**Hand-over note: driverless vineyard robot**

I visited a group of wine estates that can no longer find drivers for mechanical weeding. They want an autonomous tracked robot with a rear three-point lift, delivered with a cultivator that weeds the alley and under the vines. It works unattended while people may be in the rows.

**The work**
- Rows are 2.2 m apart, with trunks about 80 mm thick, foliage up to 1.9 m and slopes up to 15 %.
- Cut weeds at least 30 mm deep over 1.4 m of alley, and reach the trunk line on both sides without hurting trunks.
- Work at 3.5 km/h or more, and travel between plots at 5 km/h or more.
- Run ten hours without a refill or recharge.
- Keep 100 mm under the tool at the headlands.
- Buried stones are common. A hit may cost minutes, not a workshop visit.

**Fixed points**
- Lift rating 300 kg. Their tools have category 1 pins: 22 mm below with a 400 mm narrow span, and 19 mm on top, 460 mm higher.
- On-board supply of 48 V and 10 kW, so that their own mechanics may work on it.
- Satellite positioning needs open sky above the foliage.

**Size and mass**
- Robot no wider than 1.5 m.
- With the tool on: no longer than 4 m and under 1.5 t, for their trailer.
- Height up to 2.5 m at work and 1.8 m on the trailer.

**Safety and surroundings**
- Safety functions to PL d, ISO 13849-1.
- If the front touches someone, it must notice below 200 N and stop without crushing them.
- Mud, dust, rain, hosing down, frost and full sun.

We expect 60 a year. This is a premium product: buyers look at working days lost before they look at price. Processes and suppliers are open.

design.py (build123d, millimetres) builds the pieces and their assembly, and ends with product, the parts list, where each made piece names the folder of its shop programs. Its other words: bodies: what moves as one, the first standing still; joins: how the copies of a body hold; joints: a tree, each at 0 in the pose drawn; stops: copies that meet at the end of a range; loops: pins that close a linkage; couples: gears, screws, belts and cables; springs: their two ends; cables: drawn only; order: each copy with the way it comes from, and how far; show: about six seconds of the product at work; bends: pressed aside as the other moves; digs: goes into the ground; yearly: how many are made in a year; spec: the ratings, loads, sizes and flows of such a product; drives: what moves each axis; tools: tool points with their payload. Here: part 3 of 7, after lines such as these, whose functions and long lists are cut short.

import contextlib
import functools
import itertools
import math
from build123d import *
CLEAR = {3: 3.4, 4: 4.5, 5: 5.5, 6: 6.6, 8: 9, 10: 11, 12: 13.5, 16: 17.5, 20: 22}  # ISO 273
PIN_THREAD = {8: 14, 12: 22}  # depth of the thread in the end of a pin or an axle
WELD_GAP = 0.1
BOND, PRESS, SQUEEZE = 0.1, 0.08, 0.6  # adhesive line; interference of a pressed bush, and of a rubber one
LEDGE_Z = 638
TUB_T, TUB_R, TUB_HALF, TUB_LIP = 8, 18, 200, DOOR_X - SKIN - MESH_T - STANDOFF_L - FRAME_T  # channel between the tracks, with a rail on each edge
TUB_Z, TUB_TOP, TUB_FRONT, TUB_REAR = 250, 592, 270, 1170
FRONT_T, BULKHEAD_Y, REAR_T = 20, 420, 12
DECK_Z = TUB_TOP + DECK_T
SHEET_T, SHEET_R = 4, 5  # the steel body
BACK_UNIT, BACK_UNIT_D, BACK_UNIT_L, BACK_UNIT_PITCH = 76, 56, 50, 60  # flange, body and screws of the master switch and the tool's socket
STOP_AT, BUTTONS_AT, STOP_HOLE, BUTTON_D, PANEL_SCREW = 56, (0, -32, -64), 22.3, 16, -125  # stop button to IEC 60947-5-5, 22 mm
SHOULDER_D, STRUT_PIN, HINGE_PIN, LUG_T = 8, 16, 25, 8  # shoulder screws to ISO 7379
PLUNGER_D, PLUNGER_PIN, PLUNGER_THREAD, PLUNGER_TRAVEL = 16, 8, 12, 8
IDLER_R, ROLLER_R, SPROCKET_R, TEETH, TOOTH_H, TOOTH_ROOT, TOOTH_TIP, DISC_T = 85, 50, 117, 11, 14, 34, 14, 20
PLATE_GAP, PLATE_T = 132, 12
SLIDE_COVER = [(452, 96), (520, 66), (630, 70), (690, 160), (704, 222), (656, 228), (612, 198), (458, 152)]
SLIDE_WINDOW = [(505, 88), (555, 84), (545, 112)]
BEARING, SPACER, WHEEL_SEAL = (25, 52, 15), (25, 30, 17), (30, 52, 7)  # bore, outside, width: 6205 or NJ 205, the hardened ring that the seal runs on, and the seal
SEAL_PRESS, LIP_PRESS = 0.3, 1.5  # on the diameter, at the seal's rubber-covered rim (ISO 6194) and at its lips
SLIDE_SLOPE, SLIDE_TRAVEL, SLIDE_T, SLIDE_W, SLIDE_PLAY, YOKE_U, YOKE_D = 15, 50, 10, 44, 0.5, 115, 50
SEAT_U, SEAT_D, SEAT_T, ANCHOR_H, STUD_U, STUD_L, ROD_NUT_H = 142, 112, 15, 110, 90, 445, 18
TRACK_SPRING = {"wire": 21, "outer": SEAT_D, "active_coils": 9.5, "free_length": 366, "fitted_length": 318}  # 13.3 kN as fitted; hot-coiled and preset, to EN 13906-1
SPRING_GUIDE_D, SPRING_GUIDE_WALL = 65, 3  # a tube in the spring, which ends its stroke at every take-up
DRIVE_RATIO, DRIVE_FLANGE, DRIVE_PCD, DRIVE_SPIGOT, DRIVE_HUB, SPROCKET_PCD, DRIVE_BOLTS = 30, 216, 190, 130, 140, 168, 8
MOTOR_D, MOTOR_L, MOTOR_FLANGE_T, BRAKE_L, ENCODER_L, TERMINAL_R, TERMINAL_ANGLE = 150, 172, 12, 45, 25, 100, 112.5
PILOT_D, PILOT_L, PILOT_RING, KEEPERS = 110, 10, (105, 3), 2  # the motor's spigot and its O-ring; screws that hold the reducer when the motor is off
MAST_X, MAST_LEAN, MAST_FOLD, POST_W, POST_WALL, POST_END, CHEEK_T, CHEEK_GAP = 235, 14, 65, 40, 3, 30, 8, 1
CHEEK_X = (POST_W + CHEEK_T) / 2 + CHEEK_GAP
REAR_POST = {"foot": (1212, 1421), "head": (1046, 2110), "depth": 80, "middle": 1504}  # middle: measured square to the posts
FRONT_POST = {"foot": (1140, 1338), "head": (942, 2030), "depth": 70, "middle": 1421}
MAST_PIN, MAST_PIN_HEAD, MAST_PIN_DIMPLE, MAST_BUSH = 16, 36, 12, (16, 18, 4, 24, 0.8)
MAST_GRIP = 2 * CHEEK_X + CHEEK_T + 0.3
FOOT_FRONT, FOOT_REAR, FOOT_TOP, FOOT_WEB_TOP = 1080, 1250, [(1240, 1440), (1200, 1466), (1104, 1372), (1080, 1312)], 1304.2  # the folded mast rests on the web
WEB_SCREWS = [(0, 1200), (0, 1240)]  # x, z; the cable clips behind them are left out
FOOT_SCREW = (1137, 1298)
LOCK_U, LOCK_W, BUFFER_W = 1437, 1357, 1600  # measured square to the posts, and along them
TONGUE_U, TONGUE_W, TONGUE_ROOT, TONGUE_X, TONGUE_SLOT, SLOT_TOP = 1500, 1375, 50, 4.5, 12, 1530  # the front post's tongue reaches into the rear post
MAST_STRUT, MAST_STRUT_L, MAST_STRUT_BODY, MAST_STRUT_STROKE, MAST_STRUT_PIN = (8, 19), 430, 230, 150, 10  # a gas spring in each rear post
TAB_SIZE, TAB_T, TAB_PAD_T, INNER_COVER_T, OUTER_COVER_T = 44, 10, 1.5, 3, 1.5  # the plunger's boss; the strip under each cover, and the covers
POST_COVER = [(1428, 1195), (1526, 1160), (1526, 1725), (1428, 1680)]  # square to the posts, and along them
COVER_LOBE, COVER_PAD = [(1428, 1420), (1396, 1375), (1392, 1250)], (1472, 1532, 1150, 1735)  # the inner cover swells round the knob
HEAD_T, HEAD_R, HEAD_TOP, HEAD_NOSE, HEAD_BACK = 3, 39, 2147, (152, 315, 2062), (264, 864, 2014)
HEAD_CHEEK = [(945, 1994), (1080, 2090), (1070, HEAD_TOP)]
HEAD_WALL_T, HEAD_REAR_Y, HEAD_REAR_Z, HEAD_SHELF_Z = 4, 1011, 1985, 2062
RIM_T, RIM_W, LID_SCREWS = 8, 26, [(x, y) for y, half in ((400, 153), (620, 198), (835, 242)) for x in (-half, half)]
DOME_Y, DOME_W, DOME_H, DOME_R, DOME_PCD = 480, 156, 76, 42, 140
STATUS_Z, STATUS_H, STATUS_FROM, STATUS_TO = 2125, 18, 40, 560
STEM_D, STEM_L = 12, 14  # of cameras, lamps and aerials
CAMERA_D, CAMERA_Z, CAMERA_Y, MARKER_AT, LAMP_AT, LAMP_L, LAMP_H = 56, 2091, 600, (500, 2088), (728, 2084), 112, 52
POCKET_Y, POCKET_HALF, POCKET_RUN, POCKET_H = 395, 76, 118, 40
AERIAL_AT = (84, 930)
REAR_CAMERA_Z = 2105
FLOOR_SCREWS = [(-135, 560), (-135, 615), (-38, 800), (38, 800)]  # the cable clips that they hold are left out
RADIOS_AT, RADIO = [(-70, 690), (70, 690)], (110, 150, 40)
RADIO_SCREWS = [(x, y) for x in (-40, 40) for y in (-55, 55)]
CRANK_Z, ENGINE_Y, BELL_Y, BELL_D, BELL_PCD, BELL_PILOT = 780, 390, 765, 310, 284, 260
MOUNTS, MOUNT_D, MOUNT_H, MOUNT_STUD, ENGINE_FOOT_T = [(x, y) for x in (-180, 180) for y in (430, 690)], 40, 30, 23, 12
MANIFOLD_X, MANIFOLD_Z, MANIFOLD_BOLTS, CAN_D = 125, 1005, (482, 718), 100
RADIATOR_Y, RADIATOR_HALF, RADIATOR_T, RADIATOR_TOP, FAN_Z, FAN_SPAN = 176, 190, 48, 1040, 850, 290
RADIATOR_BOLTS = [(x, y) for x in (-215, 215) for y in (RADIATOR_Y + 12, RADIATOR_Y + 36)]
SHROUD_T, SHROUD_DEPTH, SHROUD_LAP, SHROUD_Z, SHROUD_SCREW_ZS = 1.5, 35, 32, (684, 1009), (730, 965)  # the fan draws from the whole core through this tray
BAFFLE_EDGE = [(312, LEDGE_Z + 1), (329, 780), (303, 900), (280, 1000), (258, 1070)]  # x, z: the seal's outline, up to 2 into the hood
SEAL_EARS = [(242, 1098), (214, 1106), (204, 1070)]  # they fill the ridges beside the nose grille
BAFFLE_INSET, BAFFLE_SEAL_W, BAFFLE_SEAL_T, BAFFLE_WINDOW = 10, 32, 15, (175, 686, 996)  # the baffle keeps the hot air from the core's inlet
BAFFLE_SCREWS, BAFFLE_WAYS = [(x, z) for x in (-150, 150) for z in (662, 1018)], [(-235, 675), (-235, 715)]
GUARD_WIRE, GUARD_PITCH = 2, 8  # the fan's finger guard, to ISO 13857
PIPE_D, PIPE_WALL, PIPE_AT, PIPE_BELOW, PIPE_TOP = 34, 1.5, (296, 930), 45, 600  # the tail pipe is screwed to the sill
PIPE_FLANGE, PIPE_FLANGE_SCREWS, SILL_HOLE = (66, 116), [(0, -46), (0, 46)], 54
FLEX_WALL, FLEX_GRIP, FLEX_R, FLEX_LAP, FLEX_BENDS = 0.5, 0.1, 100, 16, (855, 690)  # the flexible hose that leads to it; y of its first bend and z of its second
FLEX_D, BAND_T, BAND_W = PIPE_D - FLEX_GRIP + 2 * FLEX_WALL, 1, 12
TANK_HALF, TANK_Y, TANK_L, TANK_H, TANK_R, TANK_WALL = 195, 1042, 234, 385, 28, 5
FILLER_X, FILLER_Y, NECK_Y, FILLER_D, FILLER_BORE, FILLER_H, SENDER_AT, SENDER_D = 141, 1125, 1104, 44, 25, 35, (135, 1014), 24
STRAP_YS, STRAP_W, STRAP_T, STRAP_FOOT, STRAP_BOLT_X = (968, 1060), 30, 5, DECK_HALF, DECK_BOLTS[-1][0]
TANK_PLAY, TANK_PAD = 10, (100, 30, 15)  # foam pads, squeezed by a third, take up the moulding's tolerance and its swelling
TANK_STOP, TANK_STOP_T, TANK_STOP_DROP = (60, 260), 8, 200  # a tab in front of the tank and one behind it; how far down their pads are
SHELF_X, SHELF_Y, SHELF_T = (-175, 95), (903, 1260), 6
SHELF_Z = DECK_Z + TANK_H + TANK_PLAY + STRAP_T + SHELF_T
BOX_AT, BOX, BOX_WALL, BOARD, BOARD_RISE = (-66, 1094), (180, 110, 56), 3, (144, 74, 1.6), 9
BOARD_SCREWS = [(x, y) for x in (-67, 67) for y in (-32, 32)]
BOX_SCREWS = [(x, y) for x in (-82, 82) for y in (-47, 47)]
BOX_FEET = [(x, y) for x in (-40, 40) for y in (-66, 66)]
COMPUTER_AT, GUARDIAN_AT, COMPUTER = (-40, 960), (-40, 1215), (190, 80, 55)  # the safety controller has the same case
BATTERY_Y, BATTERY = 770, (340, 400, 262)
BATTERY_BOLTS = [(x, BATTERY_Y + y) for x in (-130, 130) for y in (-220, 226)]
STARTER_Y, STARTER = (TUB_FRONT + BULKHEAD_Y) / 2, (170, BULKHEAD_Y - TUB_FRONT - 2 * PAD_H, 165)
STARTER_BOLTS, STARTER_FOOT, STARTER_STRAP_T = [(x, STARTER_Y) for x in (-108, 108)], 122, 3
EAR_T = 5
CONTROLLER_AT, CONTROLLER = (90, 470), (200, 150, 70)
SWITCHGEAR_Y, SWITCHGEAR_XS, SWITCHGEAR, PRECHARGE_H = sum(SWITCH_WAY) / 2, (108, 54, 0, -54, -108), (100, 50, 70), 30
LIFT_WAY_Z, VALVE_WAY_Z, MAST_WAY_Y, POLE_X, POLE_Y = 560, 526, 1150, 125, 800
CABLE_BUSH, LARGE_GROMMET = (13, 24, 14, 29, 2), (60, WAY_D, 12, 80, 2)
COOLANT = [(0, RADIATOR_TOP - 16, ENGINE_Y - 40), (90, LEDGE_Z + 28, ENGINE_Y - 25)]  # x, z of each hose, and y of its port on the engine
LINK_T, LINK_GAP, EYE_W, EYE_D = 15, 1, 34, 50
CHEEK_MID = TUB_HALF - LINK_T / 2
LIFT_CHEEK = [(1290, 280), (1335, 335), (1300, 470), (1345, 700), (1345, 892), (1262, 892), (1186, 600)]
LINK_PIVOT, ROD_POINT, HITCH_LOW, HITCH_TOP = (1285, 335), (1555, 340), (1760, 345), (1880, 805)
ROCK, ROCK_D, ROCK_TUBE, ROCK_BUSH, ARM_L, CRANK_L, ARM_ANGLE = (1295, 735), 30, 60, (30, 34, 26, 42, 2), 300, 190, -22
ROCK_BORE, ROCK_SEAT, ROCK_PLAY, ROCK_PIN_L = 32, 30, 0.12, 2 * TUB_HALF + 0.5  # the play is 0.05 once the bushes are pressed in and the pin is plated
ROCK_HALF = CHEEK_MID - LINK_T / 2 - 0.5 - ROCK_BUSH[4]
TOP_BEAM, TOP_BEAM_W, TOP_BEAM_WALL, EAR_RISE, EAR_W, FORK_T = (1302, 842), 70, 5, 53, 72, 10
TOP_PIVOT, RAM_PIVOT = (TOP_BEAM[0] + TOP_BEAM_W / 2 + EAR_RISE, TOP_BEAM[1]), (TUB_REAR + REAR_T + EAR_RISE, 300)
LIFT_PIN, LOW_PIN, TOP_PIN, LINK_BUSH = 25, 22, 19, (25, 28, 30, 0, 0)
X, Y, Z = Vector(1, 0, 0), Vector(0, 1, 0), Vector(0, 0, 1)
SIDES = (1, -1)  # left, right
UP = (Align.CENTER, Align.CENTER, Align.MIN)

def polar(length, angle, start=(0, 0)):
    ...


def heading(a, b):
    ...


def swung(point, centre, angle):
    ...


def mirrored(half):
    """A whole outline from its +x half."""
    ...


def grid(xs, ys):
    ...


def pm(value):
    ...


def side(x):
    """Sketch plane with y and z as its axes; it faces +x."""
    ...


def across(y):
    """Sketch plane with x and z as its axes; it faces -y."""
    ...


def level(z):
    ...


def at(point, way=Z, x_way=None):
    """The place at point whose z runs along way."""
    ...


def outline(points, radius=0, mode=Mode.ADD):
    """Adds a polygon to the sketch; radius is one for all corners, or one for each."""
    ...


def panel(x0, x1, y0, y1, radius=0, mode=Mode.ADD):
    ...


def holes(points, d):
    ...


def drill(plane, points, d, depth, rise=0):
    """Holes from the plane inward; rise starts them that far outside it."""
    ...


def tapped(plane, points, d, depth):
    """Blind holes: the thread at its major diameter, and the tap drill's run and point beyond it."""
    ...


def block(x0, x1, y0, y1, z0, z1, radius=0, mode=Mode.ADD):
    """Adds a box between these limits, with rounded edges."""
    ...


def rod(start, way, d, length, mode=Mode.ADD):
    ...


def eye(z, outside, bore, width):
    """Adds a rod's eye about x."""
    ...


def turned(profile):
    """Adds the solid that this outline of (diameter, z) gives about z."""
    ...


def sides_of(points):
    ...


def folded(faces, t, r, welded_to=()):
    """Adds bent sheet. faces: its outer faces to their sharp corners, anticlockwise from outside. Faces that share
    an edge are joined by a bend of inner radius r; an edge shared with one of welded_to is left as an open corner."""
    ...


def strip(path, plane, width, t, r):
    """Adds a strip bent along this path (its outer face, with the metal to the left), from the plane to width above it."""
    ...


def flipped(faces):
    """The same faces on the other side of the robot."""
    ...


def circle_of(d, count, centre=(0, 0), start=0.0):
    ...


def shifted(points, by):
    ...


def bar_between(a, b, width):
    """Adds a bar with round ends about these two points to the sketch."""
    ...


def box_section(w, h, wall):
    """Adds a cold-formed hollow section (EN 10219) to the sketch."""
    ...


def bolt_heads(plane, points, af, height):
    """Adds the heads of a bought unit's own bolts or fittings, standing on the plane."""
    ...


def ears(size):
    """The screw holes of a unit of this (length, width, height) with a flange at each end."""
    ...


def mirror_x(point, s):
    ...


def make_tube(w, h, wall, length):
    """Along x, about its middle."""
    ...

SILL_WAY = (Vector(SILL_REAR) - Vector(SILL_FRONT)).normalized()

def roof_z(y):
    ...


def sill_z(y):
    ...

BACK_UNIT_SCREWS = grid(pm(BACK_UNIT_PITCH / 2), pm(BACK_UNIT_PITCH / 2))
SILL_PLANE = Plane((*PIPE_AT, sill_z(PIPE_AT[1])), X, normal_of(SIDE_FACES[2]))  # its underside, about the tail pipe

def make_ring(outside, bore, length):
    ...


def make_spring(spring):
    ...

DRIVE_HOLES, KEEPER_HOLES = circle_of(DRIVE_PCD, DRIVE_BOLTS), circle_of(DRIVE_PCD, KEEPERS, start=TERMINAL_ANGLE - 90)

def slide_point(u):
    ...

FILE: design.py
def make_wheel_seal():
    """Its outer face is on z = 0; it is drawn free, so its rim stands into the hub and its lips into their ring."""
    bore, seat, width = WHEEL_SEAL
    outside, lip = seat + SEAL_PRESS, bore - LIP_PRESS
    with BuildPart() as seal:
        turned([(outside, 0), (outside, -width), (seat - 5, -width), (seat - 5, -2), (bore + 6, -2), (bore + 6, -width), (bore + 3, -width),
                (lip, 2 - width), (bore + 3, -2.5), (lip, -0.8), (lip, 0)])
    return seal.part


def make_slide_bar():
    with BuildPart() as bar:
        with BuildSketch(side(0)):
            bar_between(slide_point(0), slide_point(YOKE_U), SLIDE_W)
            holes([slide_point(0), slide_point(YOKE_U)], CLEAR[12])
        extrude(amount=SLIDE_T / 2, both=True)
    return bar.part


def make_slide_cover():
    """The outer slide bar, which covers the fork."""
    with BuildPart() as cover:
        with BuildSketch(side(0)):
            outline(SLIDE_COVER, 14)
            outline(SLIDE_WINDOW, 5, Mode.SUBTRACT)
            holes([slide_point(0), slide_point(YOKE_U)], CLEAR[12])
        extrude(amount=SLIDE_T / 2, both=True)
    return cover.part


def make_spring_seat():
    """It is screwed onto the tension rod, and a nut jams it there."""
    return make_ring(SEAT_D, 20, SEAT_T)


def make_spring_guide():
    return make_ring(SPRING_GUIDE_D, SPRING_GUIDE_D - 2 * SPRING_GUIDE_WALL, TRACK_SPRING["fitted_length"] - SLIDE_TRAVEL)


def make_track_spring():
    return make_spring(TRACK_SPRING)


# The wheel drive: z runs outward along its axis from the track's middle plane.
DRIVE_SEAT, MOTOR_SEAT = -PLATE_GAP / 2, -PLATE_GAP / 2 - PLATE_T
PILOT_END = MOTOR_SEAT + PILOT_L
SPINDLE_TAPS = (level(DRIVE_SEAT).reverse(), [(x, -y) for x, y in (*DRIVE_HOLES, *KEEPER_HOLES, *((x, -y) for x, y in KEEPER_HOLES))], 10, 19)
HUB_TAPS = (level(-DISC_T / 2), circle_of(SPROCKET_PCD, DRIVE_BOLTS), 10, 18)


def make_reducer_spindle():
    with BuildPart() as spindle:
        turned([(30, PILOT_END + 1), (PILOT_D, PILOT_END + 1), (PILOT_D, MOTOR_SEAT + 2), (PILOT_D + 1.5, MOTOR_SEAT + 1), (DRIVE_SPIGOT - 2, MOTOR_SEAT + 1), (DRIVE_SPIGOT, MOTOR_SEAT + 2),
                (DRIVE_SPIGOT, DRIVE_SEAT), (DRIVE_FLANGE, DRIVE_SEAT), (DRIVE_FLANGE, DRIVE_SEAT + 22), (100, DRIVE_SEAT + 22), (100, 25), (30, 25)])
        drill(*SPINDLE_TAPS)
    return spindle.part


def make_reducer_hub():
    with BuildPart() as hub:
        turned([(100.2, DRIVE_SEAT + 22.3), (DRIVE_HUB, DRIVE_SEAT + 22.3), (DRIVE_HUB, -28), (196, -28), (196, -DISC_T / 2), (DRIVE_HUB, -DISC_T / 2), (DRIVE_HUB, 68),
                (DRIVE_HUB - 8, 72), (60, 72), (56, 75), (0, 75), (0, 56), (61, 56), (61, 25.3), (100.2, 25.3)])
        drill(*HUB_TAPS)
        drill(level(72), circle_of(112, 6), 10, 3)  # sunk screws of the end cover
    return hub.part


def motor_shaft(play):
    """The keyed end of the motor's shaft, to DIN 6885."""
    with BuildSketch(level(PILOT_END)) as end:
        Circle(9.5 + play)
        panel(0, 12 + play, -3 - play, 3 + play)
    return end.sketch


def make_reducer_sun():
    with BuildPart() as sun:
        turned([(0, PILOT_END + 4), (19, PILOT_END + 4), (23, PILOT_END + 2), (29.8, PILOT_END + 2), (29.8, 25.4), (60, 25.4), (60, 55.6), (0, 55.6)])
        extrude(motor_shaft(0.02), 42, mode=Mode.SUBTRACT)
    return sun.part


def make_motor_stator():
    back, pilot, root = MOTOR_SEAT - MOTOR_L, PILOT_D - 0.03, PILOT_RING[0] + 0.2
    with BuildPart() as stator:
        turned([(25.1, PILOT_END), (pilot - 1.5, PILOT_END), (pilot, PILOT_END - 0.75), (pilot, PILOT_END - 3), (root, PILOT_END - 3), (root, PILOT_END - 7), (pilot, PILOT_END - 7),
                (pilot, MOTOR_SEAT), (DRIVE_FLANGE, MOTOR_SEAT), (DRIVE_FLANGE, MOTOR_SEAT - MOTOR_FLANGE_T), (MOTOR_D - 12, MOTOR_SEAT - MOTOR_FLANGE_T), (MOTOR_D - 12, back),
                (25.1, back), (25.1, back + 20), (85, back + 20), (85, MOTOR_SEAT - 20), (25.1, MOTOR_SEAT - 20)])
        with BuildSketch(level(back)):
            with PolarLocations(MOTOR_D / 2 - 4, 24):
                Rectangle(8, 5)  # cooling ribs
        extrude(amount=MOTOR_L - MOTOR_FLANGE_T)
        block(MOTOR_D / 2 - 10, TERMINAL_R + 22, -24, 24, back + 20, back + 95)  # terminal box
        drill(level(MOTOR_SEAT), circle_of(DRIVE_PCD, DRIVE_BOLTS, start=180 / DRIVE_BOLTS), CLEAR[10], MOTOR_FLANGE_T)
        drill(level(MOTOR_SEAT), circle_of(DRIVE_PCD, KEEPERS, start=90), 19, MOTOR_FLANGE_T)  # for the heads of the reducer's screws
    return stator.part


def make_pilot_ring():
    with BuildPart() as ring:
        Torus(sum(PILOT_RING) / 2, PILOT_RING[1] / 2)
    return ring.part


def make_motor_rotor():
    back = MOTOR_SEAT - MOTOR_L
    with BuildPart() as rotor:
        turned([(0, back - BRAKE_L - 15), (25, back - BRAKE_L - 15), (25, back + 20.3), (84, back + 20.3), (84, MOTOR_SEAT - 20.3), (25, MOTOR_SEAT - 20.3), (25, PILOT_END), (0, PILOT_END)])
        extrude(motor_shaft(0), 40)
    return rotor.part


def make_motor_brake():
    back = MOTOR_SEAT - MOTOR_L
    with BuildPart() as brake:
        turned([(25.4, back), (127, back), (127, back - BRAKE_L + 4), (119, back - BRAKE_L), (25.4, back - BRAKE_L)])
    return brake.part


def make_motor_encoder():
    back = MOTOR_SEAT - MOTOR_L - BRAKE_L
    with BuildPart() as encoder:
        turned([(25.4, back), (64, back), (64, back - ENCODER_L + 3), (58, back - ENCODER_L), (0, back - ENCODER_L), (0, back - 16), (25.4, back - 16)])
    return encoder.part


# ---------------------------------------------------------------- mast
def post_point(u, w):
    """(y, z) at u across the posts, rearward, and w along them."""
    return polar(w, 90 + MAST_LEAN, polar(u, MAST_LEAN))


def post_run(point):
    return point[1] * math.cos(math.radians(MAST_LEAN)) - point[0] * math.sin(math.radians(MAST_LEAN))


POST_WAY, POST_BACK = Vector(0, *post_point(0, 1)), Vector(0, *post_point(1, 0))
LOCK, TONGUE = post_point(LOCK_U, LOCK_W), post_point(TONGUE_U, TONGUE_W)


def folded_lock():
    """The point of the front post that the plunger meets when the mast is folded."""
    foot, head = FRONT_POST["foot"], FRONT_POST["head"]
    rear = swung(REAR_POST["head"], REAR_POST["foot"], MAST_FOLD)
    length, reach, link = math.dist(foot, head), math.dist(foot, rear), math.dist(head, REAR_POST["head"])
    turn = heading(foot, rear) + math.degrees(math.acos((length**2 + reach**2 - link**2) / (2 * length * reach))) - heading(foot, head)
    return swung(swung(LOCK, REAR_POST["foot"], MAST_FOLD), foot, -turn)


def post(sizes):
    first, last = post_run(sizes["foot"]) - POST_END, post_run(sizes["head"]) + POST_END
    with BuildPart() as tube:
        with BuildSketch(Plane((0, *post_point(sizes["middle"], first)), X, POST_WAY)):
            box_section(POST_W, sizes["depth"], POST_WALL)
        extrude(amount=last - first)
        drill(side(POST_W / 2), [sizes["foot"], sizes["head"]], MAST_BUSH[1], POST_W)
    return tube.part


def make_front_post():
    with BuildPart() as tube:
        add(post(FRONT_POST))
        drill(side(POST_W / 2), [LOCK, folded_lock()], PLUNGER_PIN + 0.5, POST_W)
    return tube.part


def make_rear_post():
    """The slot in its front wall is open below, so that it goes down over the gas spring and the tongue."""
    with BuildPart() as tube:
        add(post(REAR_POST))
        with BuildSketch(Plane((0, *post_point(REAR_POST["middle"] - REAR_POST["depth"] / 2, 0)), X, -POST_BACK)):
            bar_between((TONGUE_X, post_run(REAR_POST["foot"]) - 2 * POST_END), (TONGUE_X, SLOT_TOP), TONGUE_SLOT)
        extrude(amount=-POST_WALL, mode=Mode.SUBTRACT)
    return tube.part


def make_strut_tongue():
    wall = FRONT_POST["middle"] + FRONT_POST["depth"] / 2
    with BuildPart() as tongue:
        with BuildSketch(side(0)):
            outline([post_point(u, TONGUE_W + w) for u, w in ((wall, -TONGUE_ROOT / 2), (TONGUE_U + 13, -11), (TONGUE_U + 13, 11), (wall, TONGUE_ROOT / 2))], [0, 10, 10, 0])
            holes([TONGUE], 6)
        extrude(amount=CHEEK_T / 2, both=True)
    return tongue.part


def make_mast_strut_tube():
    """Along z from its eye, which is on the head's pin."""
    (bar, outside), end = MAST_STRUT, 20 + MAST_STRUT_BODY
    with BuildPart() as tube:
        turned([(0, 10), (12, 10), (12, 20), (outside, 20), (outside, end), (bar + 0.1, end), (bar + 0.1, 24), (0, 24)])
        eye(0, 26, MAST_PIN + 0.05, 20)
    return tube.part


def make_mast_strut_rod():
    """Along -z from its eye."""
    with BuildPart() as piston:
        rod((0, 0, -6), -Z, MAST_STRUT[0], MAST_STRUT_L - MAST_STRUT_BODY - 6)
        eye(0, 16, SHOULDER_D + 0.1, MAST_STRUT_PIN - 0.6)
    return piston.part


def make_lock_tab():
    with BuildPart() as tab:
        with BuildSketch(side(0)):
            with Locations(LOCK):
                RectangleRounded(TAB_SIZE, TAB_SIZE, 12, rotation=MAST_LEAN)
            holes([LOCK], PLUNGER_D)
        extrude(amount=TAB_T / 2, both=True)
    return tab.part


def make_lock_pad():
    """It lifts a cover clear of the front post."""
    u0, u1, w0, w1 = COVER_PAD
    with BuildPart() as pad:
        with BuildSketch(side(0)):
            outline([post_point(*p) for p in ((u0, w0 + 20), (u1, w0), (u1, w1), (u0, w1 - 25))], 4)
        extrude(amount=TAB_PAD_T / 2, both=True)
    return pad.part


def make_outer_post_cover():
    with BuildPart() as cover:
        with BuildSketch(side(0)):
            outline([post_point(*p) for p in POST_COVER], 8)
        extrude(amount=OUTER_COVER_T / 2, both=True)
    return cover.part


def make_inner_post_cover():
    with BuildPart() as cover:
        with BuildSketch(side(0)):
            outline([post_point(*p) for p in (*POST_COVER, *COVER_LOBE)], [8] * len(POST_COVER) + [30] * len(COVER_LOBE))
            holes([LOCK], PLUNGER_D + 1.5)
        extrude(amount=INNER_COVER_T / 2, both=True)
    return cover.part

def make_mast_foot():
    with BuildPart() as foot:
        with BuildSketch(side(0)):
            outline([(FOOT_FRONT, roof_z(FOOT_FRONT)), (FOOT_REAR, roof_z(FOOT_REAR)), *FOOT_TOP], [0, 0, 24, 24, 20, 20])
            holes([REAR_POST["foot"], FRONT_POST["foot"]], MAST_PIN + 0.2)
            holes([FOOT_SCREW], 8)
        extrude(amount=CHEEK_T / 2, both=True)
    return foot.part


def make_foot_web():
    half = CHEEK_X - CHEEK_T / 2
    with BuildPart() as web:
        with BuildSketch(across(FOOT_FRONT + CHEEK_T)):
            panel(-half, half, roof_z(FOOT_FRONT + CHEEK_T), FOOT_WEB_TOP)
            holes(WEB_SCREWS, 6)
        extrude(amount=CHEEK_T)
    return web.part


def make_pin(d, grip, head, screw, dimple=0):
    """A headed pivot pin, tapped for the screw that holds its end washer; the head's seat is on z = 0."""
    d -= 0.05
    with BuildPart() as pin:
        turned([(0, 6 - dimple / 2), *([(dimple, 6)] if dimple else []), (head - 4, 6), (head, 4), (head, 0), (d, 0), (d, 1 - grip), (d - 2, -grip), (0, -grip)])
        tapped(level(-grip).reverse(), [(0, 0)], screw, PIN_THREAD[screw])
    return pin.part


def make_mast_pin():
    return make_pin(MAST_PIN, MAST_GRIP, MAST_PIN_HEAD, 8, MAST_PIN_DIMPLE)


# ---------------------------------------------------------------- head
BAND_WAY = Vector(HEAD_BACK[0] - HEAD_NOSE[0], HEAD_BACK[1] - HEAD_NOSE[1], 0).normalized()
BAND_OUT = BAND_WAY.cross(Z)
FLOOR_WAY = Vector(0, HEAD_BACK[1] - HEAD_NOSE[1], HEAD_BACK[2] - HEAD_NOSE[2]).normalized()
FLOOR_PLANE = Plane((0, HEAD_NOSE[1], HEAD_NOSE[2] + 1), X, X.cross(FLOOR_WAY))  # the underside
HEAD_INNER = MAST_X - CHEEK_X - CHEEK_T / 2
HEAD_WAY = (MAST_X - 3, 2105)  # the harness comes through the head's bulkhead here
DOME_TAPS = (level(0).reverse(), circle_of(DOME_PCD, 4, start=45), 6, 12)
RADIO_TAPS = (level(0).reverse(), RADIO_SCREWS, 5, 10)


def band_x(y, inset=0.0):
    return HEAD_NOSE[0] + (y - HEAD_NOSE[1]) * BAND_WAY.X / BAND_WAY.Y - inset / BAND_WAY.Y


def band_plane(s, y, z):
    return Plane((s * band_x(y), y, z), mirror_x(tuple(BAND_WAY), s), mirror_x(tuple(BAND_OUT), s))


def floor_run(y):
    return (y - HEAD_NOSE[1]) / FLOOR_WAY.Y


def head_plan(inset, back):
    return mirrored([(band_x(y, inset), y) for y in (HEAD_NOSE[1] + inset, back)])


def make_head_band():
    back = HEAD_BACK[1] - HEAD_T * BAND_WAY.X
    top = (*HEAD_NOSE[:2], HEAD_TOP)
    flank = [HEAD_NOSE, (band_x(back), back, HEAD_BACK[2]), (band_x(back), back, HEAD_TOP), top]
    with BuildPart() as band:
        folded([mirrored([HEAD_NOSE, top]), flank, *flipped([flank])], HEAD_T, HEAD_R)
        drill(across(HEAD_NOSE[1]), [(0, CAMERA_Z)], STEM_D + 0.5, HEAD_T)
        for s in SIDES:
            for y, z in ((CAMERA_Y, CAMERA_Z), MARKER_AT):
                drill(band_plane(s, y, z), [(0, 0)], STEM_D + 0.5, HEAD_T, 1)
            drill(band_plane(s, STATUS_TO - 12, STATUS_Z), [(0, 0)], 8, HEAD_T, 1)
            drill(band_plane(s, *LAMP_AT), [(x, 0) for x in pm(LAMP_L / 2 + 8)], CLEAR[4], HEAD_T, 1)
            with BuildSketch(band_plane(s, *LAMP_AT)):
                RectangleRounded(LAMP_L + 1, LAMP_H + 1, 4)
            extrude(amount=-HEAD_T, mode=Mode.SUBTRACT)
    return band.part


def make_head_floor():
    with BuildPart() as floor:
        with BuildSketch(FLOOR_PLANE):
            outline([(x, floor_run(y)) for x, y in head_plan(HEAD_T + 0.06, HEAD_BACK[1] + HEAD_T * FLOOR_WAY.Z)], [HEAD_R, 0, 0, HEAD_R])
            panel(-POCKET_HALF, POCKET_HALF, floor_run(POCKET_Y), floor_run(POCKET_Y) + POCKET_RUN, 3, Mode.SUBTRACT)
            holes([p for x, y in RADIOS_AT for p in shifted(RADIO_SCREWS, (x, floor_run(y)))], CLEAR[5])
            holes([(x, floor_run(y)) for x, y in FLOOR_SCREWS], 4)
            holes([(x, floor_run(HEAD_BACK[1]) - 8) for x in pm(200)], 5)  # drains
        extrude(amount=HEAD_T)
    return floor.part


def make_head_rim():
    with BuildPart() as rim:
        with BuildSketch(level(HEAD_TOP)):
            outline(head_plan(HEAD_T + WELD_GAP, HEAD_BACK[1] - WELD_GAP), [HEAD_R, 0, 0, HEAD_R])
            outline(head_plan(HEAD_T + RIM_W, HEAD_BACK[1] - RIM_W / 2), 15, Mode.SUBTRACT)
            holes(LID_SCREWS, 5)
        extrude(amount=-RIM_T)
    return rim.part


def make_head_bulkhead():
    half = MAST_X + CHEEK_X - CHEEK_T / 2
    with BuildPart() as bulkhead:
        with BuildSketch(across(HEAD_BACK[1] + HEAD_WALL_T)):
            panel(-half, half, HEAD_BACK[2], HEAD_TOP)
            panel(-150, 150, HEAD_SHELF_Z + 12, HEAD_TOP - 20, 15, Mode.SUBTRACT)
            holes(mirrored([HEAD_WAY]), CABLE_BUSH[1])
        extrude(amount=HEAD_WALL_T)
    return bulkhead.part


def head_cheek(front):
    with BuildPart() as cheek:
        with BuildSketch(side(0)):
            outline([(front, HEAD_BACK[2]), *HEAD_CHEEK, (front, HEAD_TOP)], [0, 30, 30, 24, 0])
            holes([REAR_POST["head"], FRONT_POST["head"]], MAST_PIN + 0.2)
        extrude(amount=CHEEK_T / 2, both=True)
    return cheek.part


def make_outer_head_cheek():
    return head_cheek(HEAD_BACK[1])


def make_inner_head_cheek():
    return head_cheek(HEAD_BACK[1] + HEAD_WALL_T)


def make_head_back():
    with BuildPart() as back:
        with BuildSketch(across(HEAD_REAR_Y + HEAD_WALL_T)):
            panel(-HEAD_INNER, HEAD_INNER, HEAD_REAR_Z, HEAD_TOP, [12, 12, 0, 0])
            holes([(0, REAR_CAMERA_Z)], STEM_D + 0.5)
        extrude(amount=HEAD_WALL_T)
    return back.part


def make_head_shelf():
    with BuildPart() as shelf:
        with BuildSketch(level(HEAD_SHELF_Z)):
            panel(-HEAD_INNER, HEAD_INNER, HEAD_BACK[1] + HEAD_WALL_T, HEAD_REAR_Y)
            holes(mirrored([AERIAL_AT]), STEM_D + 0.5)
        extrude(amount=HEAD_T)
    return shelf.part


def make_head_lid():
    back, half = HEAD_BACK[1] + HEAD_WALL_T, HEAD_INNER + CHEEK_T
    with BuildPart() as lid:
        with BuildSketch(level(HEAD_TOP)):
            outline(mirrored([HEAD_NOSE[:2], HEAD_BACK[:2], (HEAD_BACK[0], back), (half, back), (half, HEAD_REAR_Y + HEAD_WALL_T)]), [HEAD_R + HEAD_T, 0, 0, 3, 4, 4, 3, 0, 0, HEAD_R + HEAD_T])
            holes(LID_SCREWS, CLEAR[5])
            holes(shifted(DOME_TAPS[1], (0, DOME_Y)), CLEAR[6])
            holes([(0, DOME_Y)], 24)
        extrude(amount=HEAD_T)
    return lid.part


POCKET_PLACE = Location(FLOOR_PLANE) * Pos(0, floor_run(POCKET_Y), HEAD_T)
LIGHT_BAR_PLACE = at((0, POCKET_RUN, POCKET_H / 2 - 3), -Y)


def make_light_pocket():
    """A wedge over the window in the head's floor; the light bar sits on its back wall."""
    with BuildPart() as pocket:
        with BuildSketch():
            panel(-POCKET_HALF - 14, POCKET_HALF + 14, -16, POCKET_RUN + 14, 8)
        extrude(amount=HEAD_T)
        with BuildSketch(side(0)):
            outline([(-12, 0), (POCKET_RUN + HEAD_T, 0), (POCKET_RUN + HEAD_T, POCKET_H + 4), (POCKET_RUN - 30, POCKET_H + 4)])
        extrude(amount=POCKET_HALF + HEAD_T, both=True)
        with BuildSketch(side(0)):
            outline([(0, 0), (POCKET_RUN, 0), (POCKET_RUN, POCKET_H), (POCKET_RUN - 30, POCKET_H)])
        extrude(amount=POCKET_HALF, both=True, mode=Mode.SUBTRACT)
        drill(Plane(LIGHT_BAR_PLACE), [(0, 0)], STEM_D + 0.5, HEAD_T)
    return pocket.part


def make_status_light():
    """Round a front corner of the head, about its own mid height."""
    out, low = 3, -STATUS_H / 2
    path = [(STATUS_FROM, HEAD_NOSE[1] - out), (band_x(HEAD_NOSE[1] - out, -out), HEAD_NOSE[1] - out), (band_x(STATUS_TO, -out), STATUS_TO)]
    with BuildPart() as light:
        strip(path, level(low), STATUS_H, out - BOND, HEAD_R + HEAD_T + BOND)
        fillet([e for e in light.edges() if e.length < out and min(math.dist(tuple(e.center())[:2], end) for end in path[::2]) < out], STATUS_H / 2 - 0.5)
    return light.part


def stem():
    rod((0, 0, 0), -Z, STEM_D, STEM_L)


def make_camera():
    with BuildPart() as camera:
        with Locations((0, 0, 8)):
            Sphere(CAMERA_D / 2)
        split(bisect_by=Plane.XY, keep=Keep.TOP)
        drill(Plane(Vector(0, 0, 8) + Vector(0, -0.4, 0.92) * CAMERA_D / 2, z_dir=(0, -0.4, 0.92)), [(0, 0)], 22, 5, 2)  # lens, looking down
        stem()
    return camera.part


def make_marker_lamp():
    with BuildPart() as lamp:
        with BuildSketch():
            RectangleRounded(66, 30, 10)
        extrude(amount=16)
        fillet(lamp.edges().group_by(Axis.Z)[-1], 5)
        stem()
    return lamp.part


def make_work_lamp():
    with BuildPart() as lamp:
        with BuildSketch():
            RectangleRounded(LAMP_L + 30, LAMP_H + 8, 6)
            holes([(x, 0) for x in pm(LAMP_L / 2 + 8)], CLEAR[4])
        extrude(amount=2)
        block(-LAMP_L / 2, LAMP_L / 2, -LAMP_H / 2, LAMP_H / 2, -45, 1, 4)
        block(4 - LAMP_L / 2, LAMP_L / 2 - 4, 4 - LAMP_H / 2, LAMP_H / 2 - 4, -12, 3, mode=Mode.SUBTRACT)
    return lamp.part


def make_lamp_lens():
    with BuildPart() as lens:
        block(-48, 48, -13, 13, -12, -6)
        with Locations(*((x, 0, -9) for x in range(-40, 41, 16))):
            Cylinder(7, 6, align=UP)
    return lens.part


def make_light_bar():
    with BuildPart() as bar:
        block(-60, 60, -20, 13, 0, 26, 3)
        with Locations(*((x, -6, 26) for x in range(-45, 46, 18))):
            Cylinder(8, 2, align=UP)
        stem()
    return bar.part


def make_aerial():
    with BuildPart() as aerial:
        turned([(0, 0), (46, 0), (46, 8), (38, 12), (36, 66), (30, 70), (0, 70)])
        stem()
    return aerial.part


def make_dome():
    with BuildPart() as antenna:
        with BuildSketch():
            RectangleRounded(DOME_W, DOME_W, DOME_R)
        extrude(amount=DOME_H, taper=7)
        fillet(antenna.edges().group_by(Axis.Z)[-1], DOME_R / 2)
        drill(*DOME_TAPS)
    return antenna.part


def make_radio():
    with BuildPart() as radio:
        block(-RADIO[0] / 2, RADIO[0] / 2, -RADIO[1] / 2, RADIO[1] / 2, 0, RADIO[2], 4)
        drill(*RADIO_TAPS)
    return radio.part


# ---------------------------------------------------------------- power unit and electrics
BELL_TAPS = (across(BELL_Y).reverse(), [(x, -z) for x, z in circle_of(BELL_PCD, 8, (0, CRANK_Z), 22.5)], 10, 20)
MANIFOLD_TAPS = [(Plane((s * MANIFOLD_X, 0, MANIFOLD_Z), Y, X * s), [(y, 0) for y in MANIFOLD_BOLTS], 8, 16) for s in SIDES]
CORE_BACK = RADIATOR_Y + RADIATOR_T
FAN_Y = CORE_BACK + SHROUD_DEPTH
FAN_PLANE, FAN_SCREWS = Plane((0, FAN_Y, FAN_Z), X, Y), grid(pm(FAN_SPAN / 2), pm(FAN_SPAN / 2))
SHROUD_SCREWS = [(CORE_BACK - SHROUD_LAP / 2 - 2, z) for z in SHROUD_SCREW_ZS]
RADIATOR_TAPS = [(across(RADIATOR_Y), BAFFLE_SCREWS, 6, 12), *((Plane(X * s * RADIATOR_HALF, Y, X * s), [(y, s * z) for y, z in SHROUD_SCREWS], 6, 12) for s in SIDES)]
CAN_X, CAN_Y = MANIFOLD_X + 11 + CAN_D / 2, sum(MANIFOLD_BOLTS) / 2


def make_engine():
    foot = DECK_Z + MOUNT_H
    with BuildPart() as engine:
        block(-95, 95, ENGINE_Y, BELL_Y - 40, CRANK_Z - 60, 960, 12)  # crankcase
        block(-80, 80, ENGINE_Y + 20, BELL_Y - 65, foot, CRANK_Z - 40, 18)  # sump
        block(-75, 75, ENGINE_Y + 5, BELL_Y - 45, 950, 1040, 8)  # cylinder head
        block(-55, 55, ENGINE_Y + 15, BELL_Y - 60, 1020, 1095, 18)  # rocker cover
        rod((0, ENGINE_Y + 70, 1090), Z, 44, 20)  # oil filler
        block(-105, 105, ENGINE_Y - 25, ENGINE_Y + 5, CRANK_Z - 65, 930, 10)  # gear case
        rod((0, ENGINE_Y - 20, CRANK_Z), -Y, 110, 26)  # crank pulley
        rod((0, ENGINE_Y + 20, COOLANT[0][1]), -Y, 70, 60)  # thermostat housing
        block(70, 110, ENGINE_Y - 25, ENGINE_Y + 10, COOLANT[1][1] - 20, CRANK_Z - 30, 6)  # water pump's inlet
        rod((0, BELL_Y, CRANK_Z), -Y, BELL_D, 45)  # flywheel housing
        rod((0, BELL_Y, CRANK_Z), -Y, BELL_PILOT + 0.05, 6, Mode.SUBTRACT)
        rod((-115, BELL_Y - 40, CRANK_Z + 20), -Y, 80, 170)  # starter
        block(-145, -90, ENGINE_Y + 70, ENGINE_Y + 160, 840, 940, 8)  # injection pump
        rod((90, ENGINE_Y + 150, 830), X, 70, 75)  # oil filter
        for s in SIDES:
            block(*sorted((s * 70, s * MANIFOLD_X)), MANIFOLD_BOLTS[0] - 16, MANIFOLD_BOLTS[1] + 16, MANIFOLD_Z - 22, MANIFOLD_Z + 22, 5)
        for x, y in MOUNTS:
            with BuildSketch(across(y + 22)):
                outline([(x * f, z) for f, z in ((0.45, CRANK_Z - 45), (0.85, foot), (1.12, foot), (1.12, foot + ENGINE_FOOT_T), (0.9, foot + ENGINE_FOOT_T), (0.45, CRANK_Z - 20))])
            extrude(amount=44)
        drill(level(foot + ENGINE_FOOT_T), MOUNTS, CLEAR[8], ENGINE_FOOT_T)
        for taps in (BELL_TAPS, *MANIFOLD_TAPS):
            drill(*taps)
    return engine.part


def make_generator():
    with BuildPart() as generator:
        turned([(0, -5), (BELL_PILOT - 2, -5), (BELL_PILOT, -4), (BELL_PILOT, 0), (BELL_D, 0), (BELL_D, 12), (230, 12), (230, 96), (200, 104), (0, 104)])
        with BuildSketch(level(12)):
            with PolarLocations(119, 32):
                Rectangle(12, 6)
        extrude(amount=80)
        drill(level(12), circle_of(BELL_PCD, 8, start=22.5), CLEAR[10], 12)
    return generator.part


def make_can(spigot):
    """A drum on a flange that bolts to a manifold; z points away from the engine, x along it."""
    half = (MANIFOLD_BOLTS[1] - MANIFOLD_BOLTS[0]) / 2
    with BuildPart() as can:
        with BuildSketch():
            SlotCenterToCenter(2 * half, 32)
            holes([(x, 0) for x in pm(half)], CLEAR[8])
        extrude(amount=8)
        rod((0, 0, 0), Z, 26, 20)
        drum = Solid.make_cylinder(CAN_D / 2, 2 * half - 40, Plane((20 - half, 0, CAN_X - MANIFOLD_X), z_dir=X))
        add(drum.fillet(10, drum.edges().filter_by(GeomType.CIRCLE)))
        rod((0, 0, CAN_X - MANIFOLD_X + 10), X * spigot, 34, half - 2)
    return can.part


def make_silencer():
    return make_can(1)


def make_air_filter():
    return make_can(-1)


def make_engine_mount():
    with BuildPart() as mount:
        rod((0, 0, 0), Z, MOUNT_D, MOUNT_H)
        rod((0, 0, -MOUNT_STUD), Z, 8, MOUNT_H + 2 * MOUNT_STUD)
    return mount.part


def make_radiator():
    with BuildPart() as radiator:
        block(-RADIATOR_HALF - 40, RADIATOR_HALF + 40, RADIATOR_Y, CORE_BACK, LEDGE_Z, LEDGE_Z + EAR_T)
        block(-RADIATOR_HALF, RADIATOR_HALF, RADIATOR_Y, CORE_BACK, LEDGE_Z + 1, RADIATOR_TOP, 6)
        add([Solid.make_box(2 * RADIATOR_HALF - 30, 4, 5, Plane((15 - RADIATOR_HALF, RADIATOR_Y, z))) for z in range(LEDGE_Z + 50, RADIATOR_TOP - 45, 12)], mode=Mode.SUBTRACT)
        rod((120, CORE_BACK - 20, RADIATOR_TOP - 2), Z, 34, 16)  # cap
        for x, z, _ in COOLANT:
            rod((x, CORE_BACK - 12, z), Y, 26, 40)
        drill(level(LEDGE_Z + EAR_T), RADIATOR_BOLTS, CLEAR[6], EAR_T)
        for taps in RADIATOR_TAPS:
            drill(*taps)
    return radiator.part


def make_shroud():
    """A shallow tray: its sides lap the radiator's, and its top and bottom end on the tanks."""
    x, (low, high), gap, lap = RADIATOR_HALF + SHROUD_T, SHROUD_Z, 4 * SHROUD_T, CORE_BACK - SHROUD_LAP
    corners = [(x, low + gap), (x - gap, low), (gap - x, low), (-x, low + gap), (-x, high - gap), (gap - x, high), (x - gap, high), (x, high - gap)]
    floor = [(u, FAN_Y, z) for u, z in corners]
    walls = [[b, a, (a[0], y, a[2]), (b[0], y, b[2])] for (a, b), y in zip(sides_of(floor)[1::2], (CORE_BACK, lap, CORE_BACK, lap))]
    with BuildPart() as shroud:
        folded([floor, *walls], SHROUD_T, SHROUD_T)
        drill(FAN_PLANE, [(0, 0)], FAN_SPAN - 4, SHROUD_T)
        drill(FAN_PLANE, FAN_SCREWS, CLEAR[6], SHROUD_T)
        drill(side(x), SHROUD_SCREWS, CLEAR[6], 2 * x)
    return shroud.part


def baffle_outline(inset):
    """The hood's section, moved in by inset at the flanks and the top."""
    *flank, (corner, top) = BAFFLE_EDGE
    return mirrored([*((x - inset, z) for x, z in flank), (corner - inset, top - inset)])


def make_baffle():
    half, low, high = BAFFLE_WINDOW
    with BuildPart() as baffle:
        with BuildSketch(across(RADIATOR_Y)):
            outline(baffle_outline(BAFFLE_INSET), 4)
            panel(-half, half, low, high, 10, Mode.SUBTRACT)
            holes(BAFFLE_SCREWS, CLEAR[6])
            holes(BAFFLE_WAYS, CABLE_BUSH[1])
        extrude(amount=SHROUD_T)
    return baffle.part


def make_baffle_seal():
    with BuildPart() as seal:
        with BuildSketch(across(RADIATOR_Y - SHROUD_T)):
            outline(mirrored([*BAFFLE_EDGE, *SEAL_EARS]))
            outline(baffle_outline(BAFFLE_SEAL_W), mode=Mode.SUBTRACT)
        extrude(amount=BAFFLE_SEAL_T)
    return seal.part


FLEX_WAY = [(CAN_X + 10, MANIFOLD_BOLTS[1] - 2 - FLEX_LAP, MANIFOLD_Z), (CAN_X + 10, FLEX_BENDS[0], MANIFOLD_Z), (*PIPE_AT, FLEX_BENDS[1]), (*PIPE_AT, PIPE_TOP - FLEX_LAP)]


def make_exhaust_hose():
    """It takes up the engine's movement on its mounts; its corrugations and its 5 mm of lagging are not drawn"""
    with BuildPart() as hose:
        with BuildLine() as path:
            FilletPolyline(*FLEX_WAY, radius=FLEX_R)
        with BuildSketch(Plane(FLEX_WAY[0], z_dir=Y)):
            Circle(FLEX_D / 2)
            holes([(0, 0)], FLEX_D - 2 * FLEX_WALL)
        sweep(path=path.wires()[0])
    return hose.part


def make_exhaust_clamp():
    with BuildPart() as clamp:
        add(make_ring(FLEX_D + 2 * BAND_T, FLEX_D, BAND_W))
        block(FLEX_D / 2 + BAND_T / 2, FLEX_D / 2 + 10, -10, 10, 0, BAND_W)
        bolt_heads(across(-10), [(FLEX_D / 2 + 5, BAND_W / 2)], 8, 4)
    return clamp.part


def make_tail_pipe():
    return make_ring(PIPE_D, PIPE_D - 2 * PIPE_WALL, PIPE_TOP - round(sill_z(PIPE_AT[1])) + PIPE_BELOW)


def make_pipe_flange():
    """The upright pipe passes it aslant."""
    lean = math.asin(SILL_WAY.Z)
    with BuildPart() as flange:
        with BuildSketch(SILL_PLANE):
            RectangleRounded(*PIPE_FLANGE, 12)
            holes(PIPE_FLANGE_SCREWS, CLEAR[6])
            with Locations((0, SHEET_T / 2 * math.tan(lean))):
                SlotOverall(PIPE_D / math.cos(lean) + SHEET_T * math.tan(lean) + 0.4, PIPE_D + 0.4, 90, mode=Mode.SUBTRACT)
        extrude(amount=SHEET_T)
    return flange.part


def make_fan():
    with BuildPart() as fan:
        with BuildSketch():
            RectangleRounded(FAN_SPAN + 22, FAN_SPAN + 22, 11)
            holes(FAN_SCREWS, CLEAR[6])
        extrude(amount=EAR_T)
        Cylinder(FAN_SPAN / 2 + 4, 45, align=UP)
        Cylinder(FAN_SPAN / 2 - 2, 45, align=UP, mode=Mode.SUBTRACT)
        with BuildSketch(level(37)):
            Circle(50)
            with PolarLocations(FAN_SPAN / 4, 6):
                Rectangle(FAN_SPAN / 2, 10)
        extrude(amount=8)
        with BuildSketch(level(42)):  # finger guard
            for r in range(FAN_SPAN // 2 - GUARD_PITCH, 50, -GUARD_PITCH):
                Circle(r + GUARD_WIRE / 2)
                Circle(r - GUARD_WIRE / 2, mode=Mode.SUBTRACT)
        extrude(amount=3)
        rod((0, 0, 4), Z, 96, 56)
        with PolarLocations(90, 7):
            with Locations(Pos(0, 0, 20) * Rot(25, 0, 0)):
                Box(92, 52, 2)
    return fan.part


@functools.cache
def tank_form(inset):
    with BuildPart() as form:
        block(inset - TANK_HALF, TANK_HALF - inset, inset - TANK_L / 2, TANK_L / 2 - inset, inset, TANK_H - inset, TANK_R - inset)
        for x, s in grid(pm(TANK_HALF / 3), SIDES):  # flutes stiffen the broad faces
            rod((x, s * (TANK_L / 2 + 22), -1), Z, 60 + 2 * inset, TANK_H + 2, Mode.SUBTRACT)
        neck = Solid.make_cylinder(FILLER_D / 2 - inset, FILLER_H + 20, Plane((FILLER_X, NECK_Y - TANK_Y, TANK_H - 20 - inset)))
        add(neck.fillet(8 - inset, neck.edges().sort_by(Axis.Z)[-1:]))
        fillet([e for e in form.edges().filter_by(GeomType.CIRCLE) if e.is_closed and abs(e.center().Z - TANK_H + inset) < 0.01], 3 + inset)
    return form.part


def make_tank():
    with BuildPart() as tank:
        add(tank_form(0))
        add(tank_form(TANK_WALL), mode=Mode.SUBTRACT)
        drill(level(TANK_H + FILLER_H), [(FILLER_X, NECK_Y - TANK_Y)], FILLER_BORE, 10)
        drill(level(TANK_H), [(SENDER_AT[0], SENDER_AT[1] - TANK_Y)], SENDER_D, 10)
    return tank.part


def make_fuel_sender():
    with BuildPart() as sender:
        turned([(0, 14), (20, 14), (20, 6), (44, 6), (44, 0), (SENDER_D + 2 * SQUEEZE, 0), (SENDER_D + 2 * SQUEEZE, -14), (16, -14), (16, 25 - TANK_H), (0, 25 - TANK_H)])
    return sender.part


def make_filler():
    with BuildPart() as filler:
        turned([(0, 26), (50, 26), (56, 22), (56, 8), (FILLER_D, 8), (FILLER_D, 3), (FILLER_D + 42, 3), (FILLER_D + 42, 0), (FILLER_D, 0), (FILLER_D, -24), (0, -24)])
        drill(level(3), circle_of(FILLER_D + 26, 3), CLEAR[4], 3)
    return filler.part


def hold_down(half, height, foot, t):
    """A strap of thickness t over a body of this half width and height, with a foot on each side."""
    strip(mirrored([(foot, t), (half + t, t), (half + t, height + t)]), across(STRAP_W / 2), STRAP_W, t, SHEET_R)


def make_tank_strap():
    with BuildPart() as strap:
        hold_down(TANK_HALF + TANK_PLAY, TANK_H + TANK_PLAY, STRAP_FOOT, STRAP_T)
        drill(level(STRAP_T), [(x, 0) for x in pm(STRAP_BOLT_X)], CLEAR[8], STRAP_T)
    return strap.part


def make_battery_strap():
    with BuildPart() as strap:
        hold_down(STARTER[0] / 2, STARTER[2], STARTER_FOOT, STARTER_STRAP_T)
        drill(level(STARTER_STRAP_T), [(x, 0) for x, _ in STARTER_BOLTS], CLEAR[8], STARTER_STRAP_T)
    return strap.part


def make_shelf():
    with BuildPart() as shelf:
        with BuildSketch(level(SHELF_Z)):
            panel(*SHELF_X, *SHELF_Y, 10)
            holes([*shifted(BOX_FEET, BOX_AT), *shifted(ears(COMPUTER), COMPUTER_AT), *shifted(ears(COMPUTER), GUARDIAN_AT)], 6)
        extrude(amount=-SHELF_T)
    return shelf.part


def make_tank_stop():
    width, length = TANK_STOP
    with BuildPart() as tab:
        with BuildSketch(across(0)):
            panel(-width / 2, width / 2, -length, 0, [10, 10, 0, 0])
        extrude(amount=TANK_STOP_T / 2, both=True)
    return tab.part


def make_tank_pad():
    with BuildPart() as pad:
        Box(*TANK_PAD, align=UP)
    return pad.part


def make_finned_unit(size):
    """A sealed electronic unit on its base plate."""
    length, width, height = size
    with BuildPart() as unit:
        with BuildSketch():
            RectangleRounded(length, width, 6)
            holes(ears(size), CLEAR[6])
        extrude(amount=EAR_T)
        block(22 - length / 2, length / 2 - 22, -width / 2, width / 2, 1, height, 4)
        add([Solid.make_box(length, 5, 10, Plane((-length / 2, y - 2.5, height - 10))) for y in range(15 - width // 2, width // 2 - 10, 10)], mode=Mode.SUBTRACT)
    return unit.part


def make_motor_controller():
    with BuildPart() as controller:
        add(make_finned_unit(CONTROLLER))
        block(-55, 55, -65, 65, CONTROLLER[2] - 12, CONTROLLER[2] + 42, 4)  # covered terminals
    return controller.part


def switchgear_foot():
    length, width, _ = SWITCHGEAR
    with BuildSketch() as foot:
        RectangleRounded(length, width, 10)
        holes([(x, 0) for x in pm(length / 2 - 10)], CLEAR[6])
    return foot.sketch


def make_switchgear(round_body):
    _, width, height = SWITCHGEAR
    with BuildPart() as unit:
        extrude(switchgear_foot(), EAR_T)
        if round_body:
            Cylinder(width / 2 - 1, height, align=UP)
        else:
            block(-width / 2, width / 2, 3 - width / 2, width / 2 - 3, 1, height, 4)
        with Locations(*((x, 0, height - 1) for x in pm(15))):
            Cylinder(6, 17, align=UP)  # terminal studs under their boots
    return unit.part


def make_precharge_resistor():
    with BuildPart() as resistor:
        extrude(switchgear_foot(), EAR_T)
        block(-28, 28, -15, 15, 1, PRECHARGE_H, 4)
    return resistor.part


def back_unit():
    """A square flange on z = 0, and the body behind the panel."""
    with BuildPart() as unit:
        with BuildSketch():
            RectangleRounded(BACK_UNIT, BACK_UNIT, 8)
            holes(BACK_UNIT_SCREWS, CLEAR[4])
        extrude(amount=3)
        rod((0, 0, 0), -Z, BACK_UNIT_D, BACK_UNIT_L)
    return unit.part


def make_master_switch():
    with BuildPart() as switch:
        add(back_unit())
        rod((0, 0, 0), Z, BACK_UNIT_D, 14)
        drill(level(14), [(0, 0)], 12.1, 30)
    return switch.part


def make_master_knob():
    with BuildPart() as knob:
        turned([(0, -15.9), (12, -15.9), (12, 14.1), (50, 14.1), (48, 22), (0, 22)])
        block(-6, 6, -28, 28, 18, 44, 3)
    return knob.part


def make_horn():
    with BuildPart() as horn:
        add(back_unit())
        turned([(0, 0), (BACK_UNIT_D, 0), (BACK_UNIT_D, 12), (BACK_UNIT_D - 6, 12), (16, 4), (12, 11), (0, 12)])
    return horn.part


def make_tool_socket():
    with BuildPart() as socket_body:
        add(back_unit())
        rod((0, 0, 0), Z, 50, 24)
        drill(level(24), [(0, 0)], 42.1, 22)
    return socket_body.part


def make_tool_plug():
    with BuildPart() as plug:
        turned([(0, 2), (42, 2), (42, 24), (56, 24), (56, 46), (44, 50), (40, 84), (30, 96), (0, 96)])
    return plug.part


def make_traction_battery():
    width, length, height = BATTERY
    with BuildPart() as battery:
        block(-width / 2, width / 2, BATTERY_Y - length / 2, BATTERY_Y + length / 2, 0, height, 8)
        with BuildSketch():
            panel(10 - width / 2, width / 2 - 10, BATTERY_BOLTS[0][1] - 14, BATTERY_BOLTS[1][1] + 14, 8)
            holes(BATTERY_BOLTS, CLEAR[8])
        extrude(amount=TUB_T)
        for x in pm(POLE_X):
            rod((x, POLE_Y, height - 2), Z, 26, 20)
        rod((0, POLE_Y, height - 2), Z, 20, 20)  # data plug
    return battery.part


def make_starter_battery():
    with BuildPart() as battery:
        block(-STARTER[0] / 2, STARTER[0] / 2, -STARTER[1] / 2, STARTER[1] / 2, 0, STARTER[2], 6)
        for x in pm(55):
            rod((x, -40, STARTER[2] - 1), Z, 18, 19)
    return battery.part


BOX_TAPS = [(level(BOX[2]), BOX_SCREWS, 4, 12), (level(BOARD_RISE), BOARD_SCREWS, 3, 7)]
GLANDS = [(-33, -1), (-11, -1), (11, -1), (33, -1), (-33, 1), (-11, 1), (11, 1), (33, 1)]  # y, and the end of the box
GLAND_Z = 36


def make_control_box():
    with BuildPart() as box:
        with BuildSketch():
            RectangleRounded(BOX[0], BOX[1], 8)
        extrude(amount=BOX[2])
        offset(amount=-BOX_WALL, openings=box.faces().sort_by(Axis.Z)[-1])
        with BuildSketch():
            with Locations(*BOX_FEET):
                RectangleRounded(22, 24, 5)
            holes(BOX_FEET, CLEAR[6])
        extrude(amount=EAR_T)
        for (plane, points, d, _) in BOX_TAPS:
            with Locations(*points):
                Cylinder(d + 2, plane.origin.Z, align=UP)
        for y, s in GLANDS:
            rod((s * (BOX[0] / 2 - 1), y, GLAND_Z), X * s, 19, 12)
            rod((s * (BOX[0] / 2 - 5), y, GLAND_Z), X * s, 12, 20, Mode.SUBTRACT)
        for taps in BOX_TAPS:
            drill(*taps)
    return box.part


def make_control_box_lid():
    with BuildPart() as lid:
        with BuildSketch():
            RectangleRounded(BOX[0], BOX[1], 8)
            holes(BOX_SCREWS, CLEAR[4])
        extrude(amount=BOX_WALL)
    return lid.part


def make_safety_board():
    with BuildPart() as board:
        with BuildSketch():
            Rectangle(*BOARD[:2])
            holes(BOARD_SCREWS, 3.2)
        extrude(amount=BOARD[2])
    return board.part


# The stop button: its collar seats on z = 0, the nut and the contacts lie behind the panel.
def make_stop_body():
    with BuildPart() as body:
        turned([(0, -13), (22, -13), (22, 0), (29.5, 0), (29.5, 10), (27.5, 11), (18.3, 11), (18.3, 5), (0, 5)])
    return body.part


def make_stop_head():
    with BuildPart() as head:
        rod((0, 0, 20), Z, 40, 19)
        fillet(head.edges().group_by(Axis.Z)[-1], 9)
        rod((0, 0, 10), Z, 18, 12)
    return head.part


def make_stop_nut():
    return make_ring(29, 22, 6)


def make_stop_contacts():
    with BuildPart() as contacts:
        block(-15, 15, -15, 15, -19, -13)
        block(-10, 10, -19, 19, -47, -19)
    return contacts.part


def make_panel_button():
    with BuildPart() as button:
        turned([(0, -30), (13, -30), (13, -16), (BUTTON_D, -16), (BUTTON_D, 0), (20, 0), (19, 2.5), (14, 2.5), (14, 5), (0, 5.5)])
    return button.part


def make_proximity_switch():
    with BuildPart() as switch:
        turned([(0, 0), (12, 0), (12, -42), (9, -42), (9, -52), (0, -52)])
    return switch.part


# ---------------------------------------------------------------- lift
ARM_TIP, CRANK_TIP = polar(ARM_L, ARM_ANGLE, ROCK), polar(CRANK_L, ARM_ANGLE, ROCK)
RAM_L, RAM_WAY = math.dist(RAM_PIVOT, CRANK_TIP), (Vector(0, *CRANK_TIP) - Vector(0, *RAM_PIVOT)).normalized()
TOP_WAY = (Vector(0, *HITCH_TOP) - Vector(0, *TOP_PIVOT)).normalized()
PUMP_X, PUMP_D = 78, 84


def make_lift_cheek():
    with BuildPart() as cheek:
        with BuildSketch(side(0)):
            outline([(TUB_REAR + REAR_T, TUB_TOP - 10), (TUB_REAR + REAR_T, TUB_Z + 12), *LIFT_CHEEK], [0, 0, 35, 35, 60, 40, 12, 0, 0])
            holes([LINK_PIVOT], LIFT_PIN + 0.2)
            holes([ROCK], ROCK_D + 0.2)
            holes([TOP_BEAM], 20)  # vent
        extrude(amount=LINK_T / 2, both=True)
    return cheek.part


def make_top_beam():
    return make_tube(TOP_BEAM_W, TOP_BEAM_W, TOP_BEAM_WALL, 2 * CHEEK_MID - LINK_T)


def lift_ear(hole):
    """Its hole is on the origin."""
    with BuildPart() as ear:
        with BuildSketch(side(0)):
            outline([(-EAR_RISE, -EAR_W / 2 + 11), (28, -EAR_W / 2 + 8), (28, EAR_W / 2 - 8), (-EAR_RISE, EAR_W / 2 - 11)], [0, 26, 26, 0])
            holes([(0, 0)], hole)
        extrude(amount=FORK_T / 2, both=True)
    return ear.part


def make_lift_ear():
    return lift_ear(LIFT_PIN + 0.2)


def make_top_link_ear():
    return lift_ear(TOP_PIN + 0.3)

def rock_tube_blank():
    half = [(ROCK_TUBE, ROCK_HALF - 1), (ROCK_TUBE - 2, ROCK_HALF), (ROCK_BORE, ROCK_HALF)]
    with BuildPart() as tube:
        turned([*half, *((d, -z) for d, z in reversed(half))])
    return tube.part


def make_rock_tube():
    """The seats of its bushes are bored after welding."""
    with BuildPart() as tube:
        add(rock_tube_blank())
        for way in (Z, -Z):
            drill(Plane(way * ROCK_HALF, z_dir=way), [(0, 0)], ROCK_BUSH[1], ROCK_SEAT)
        drill(side(ROCK_TUBE / 2), [(0, 0)], 6, ROCK_TUBE / 2)
    return tube.part
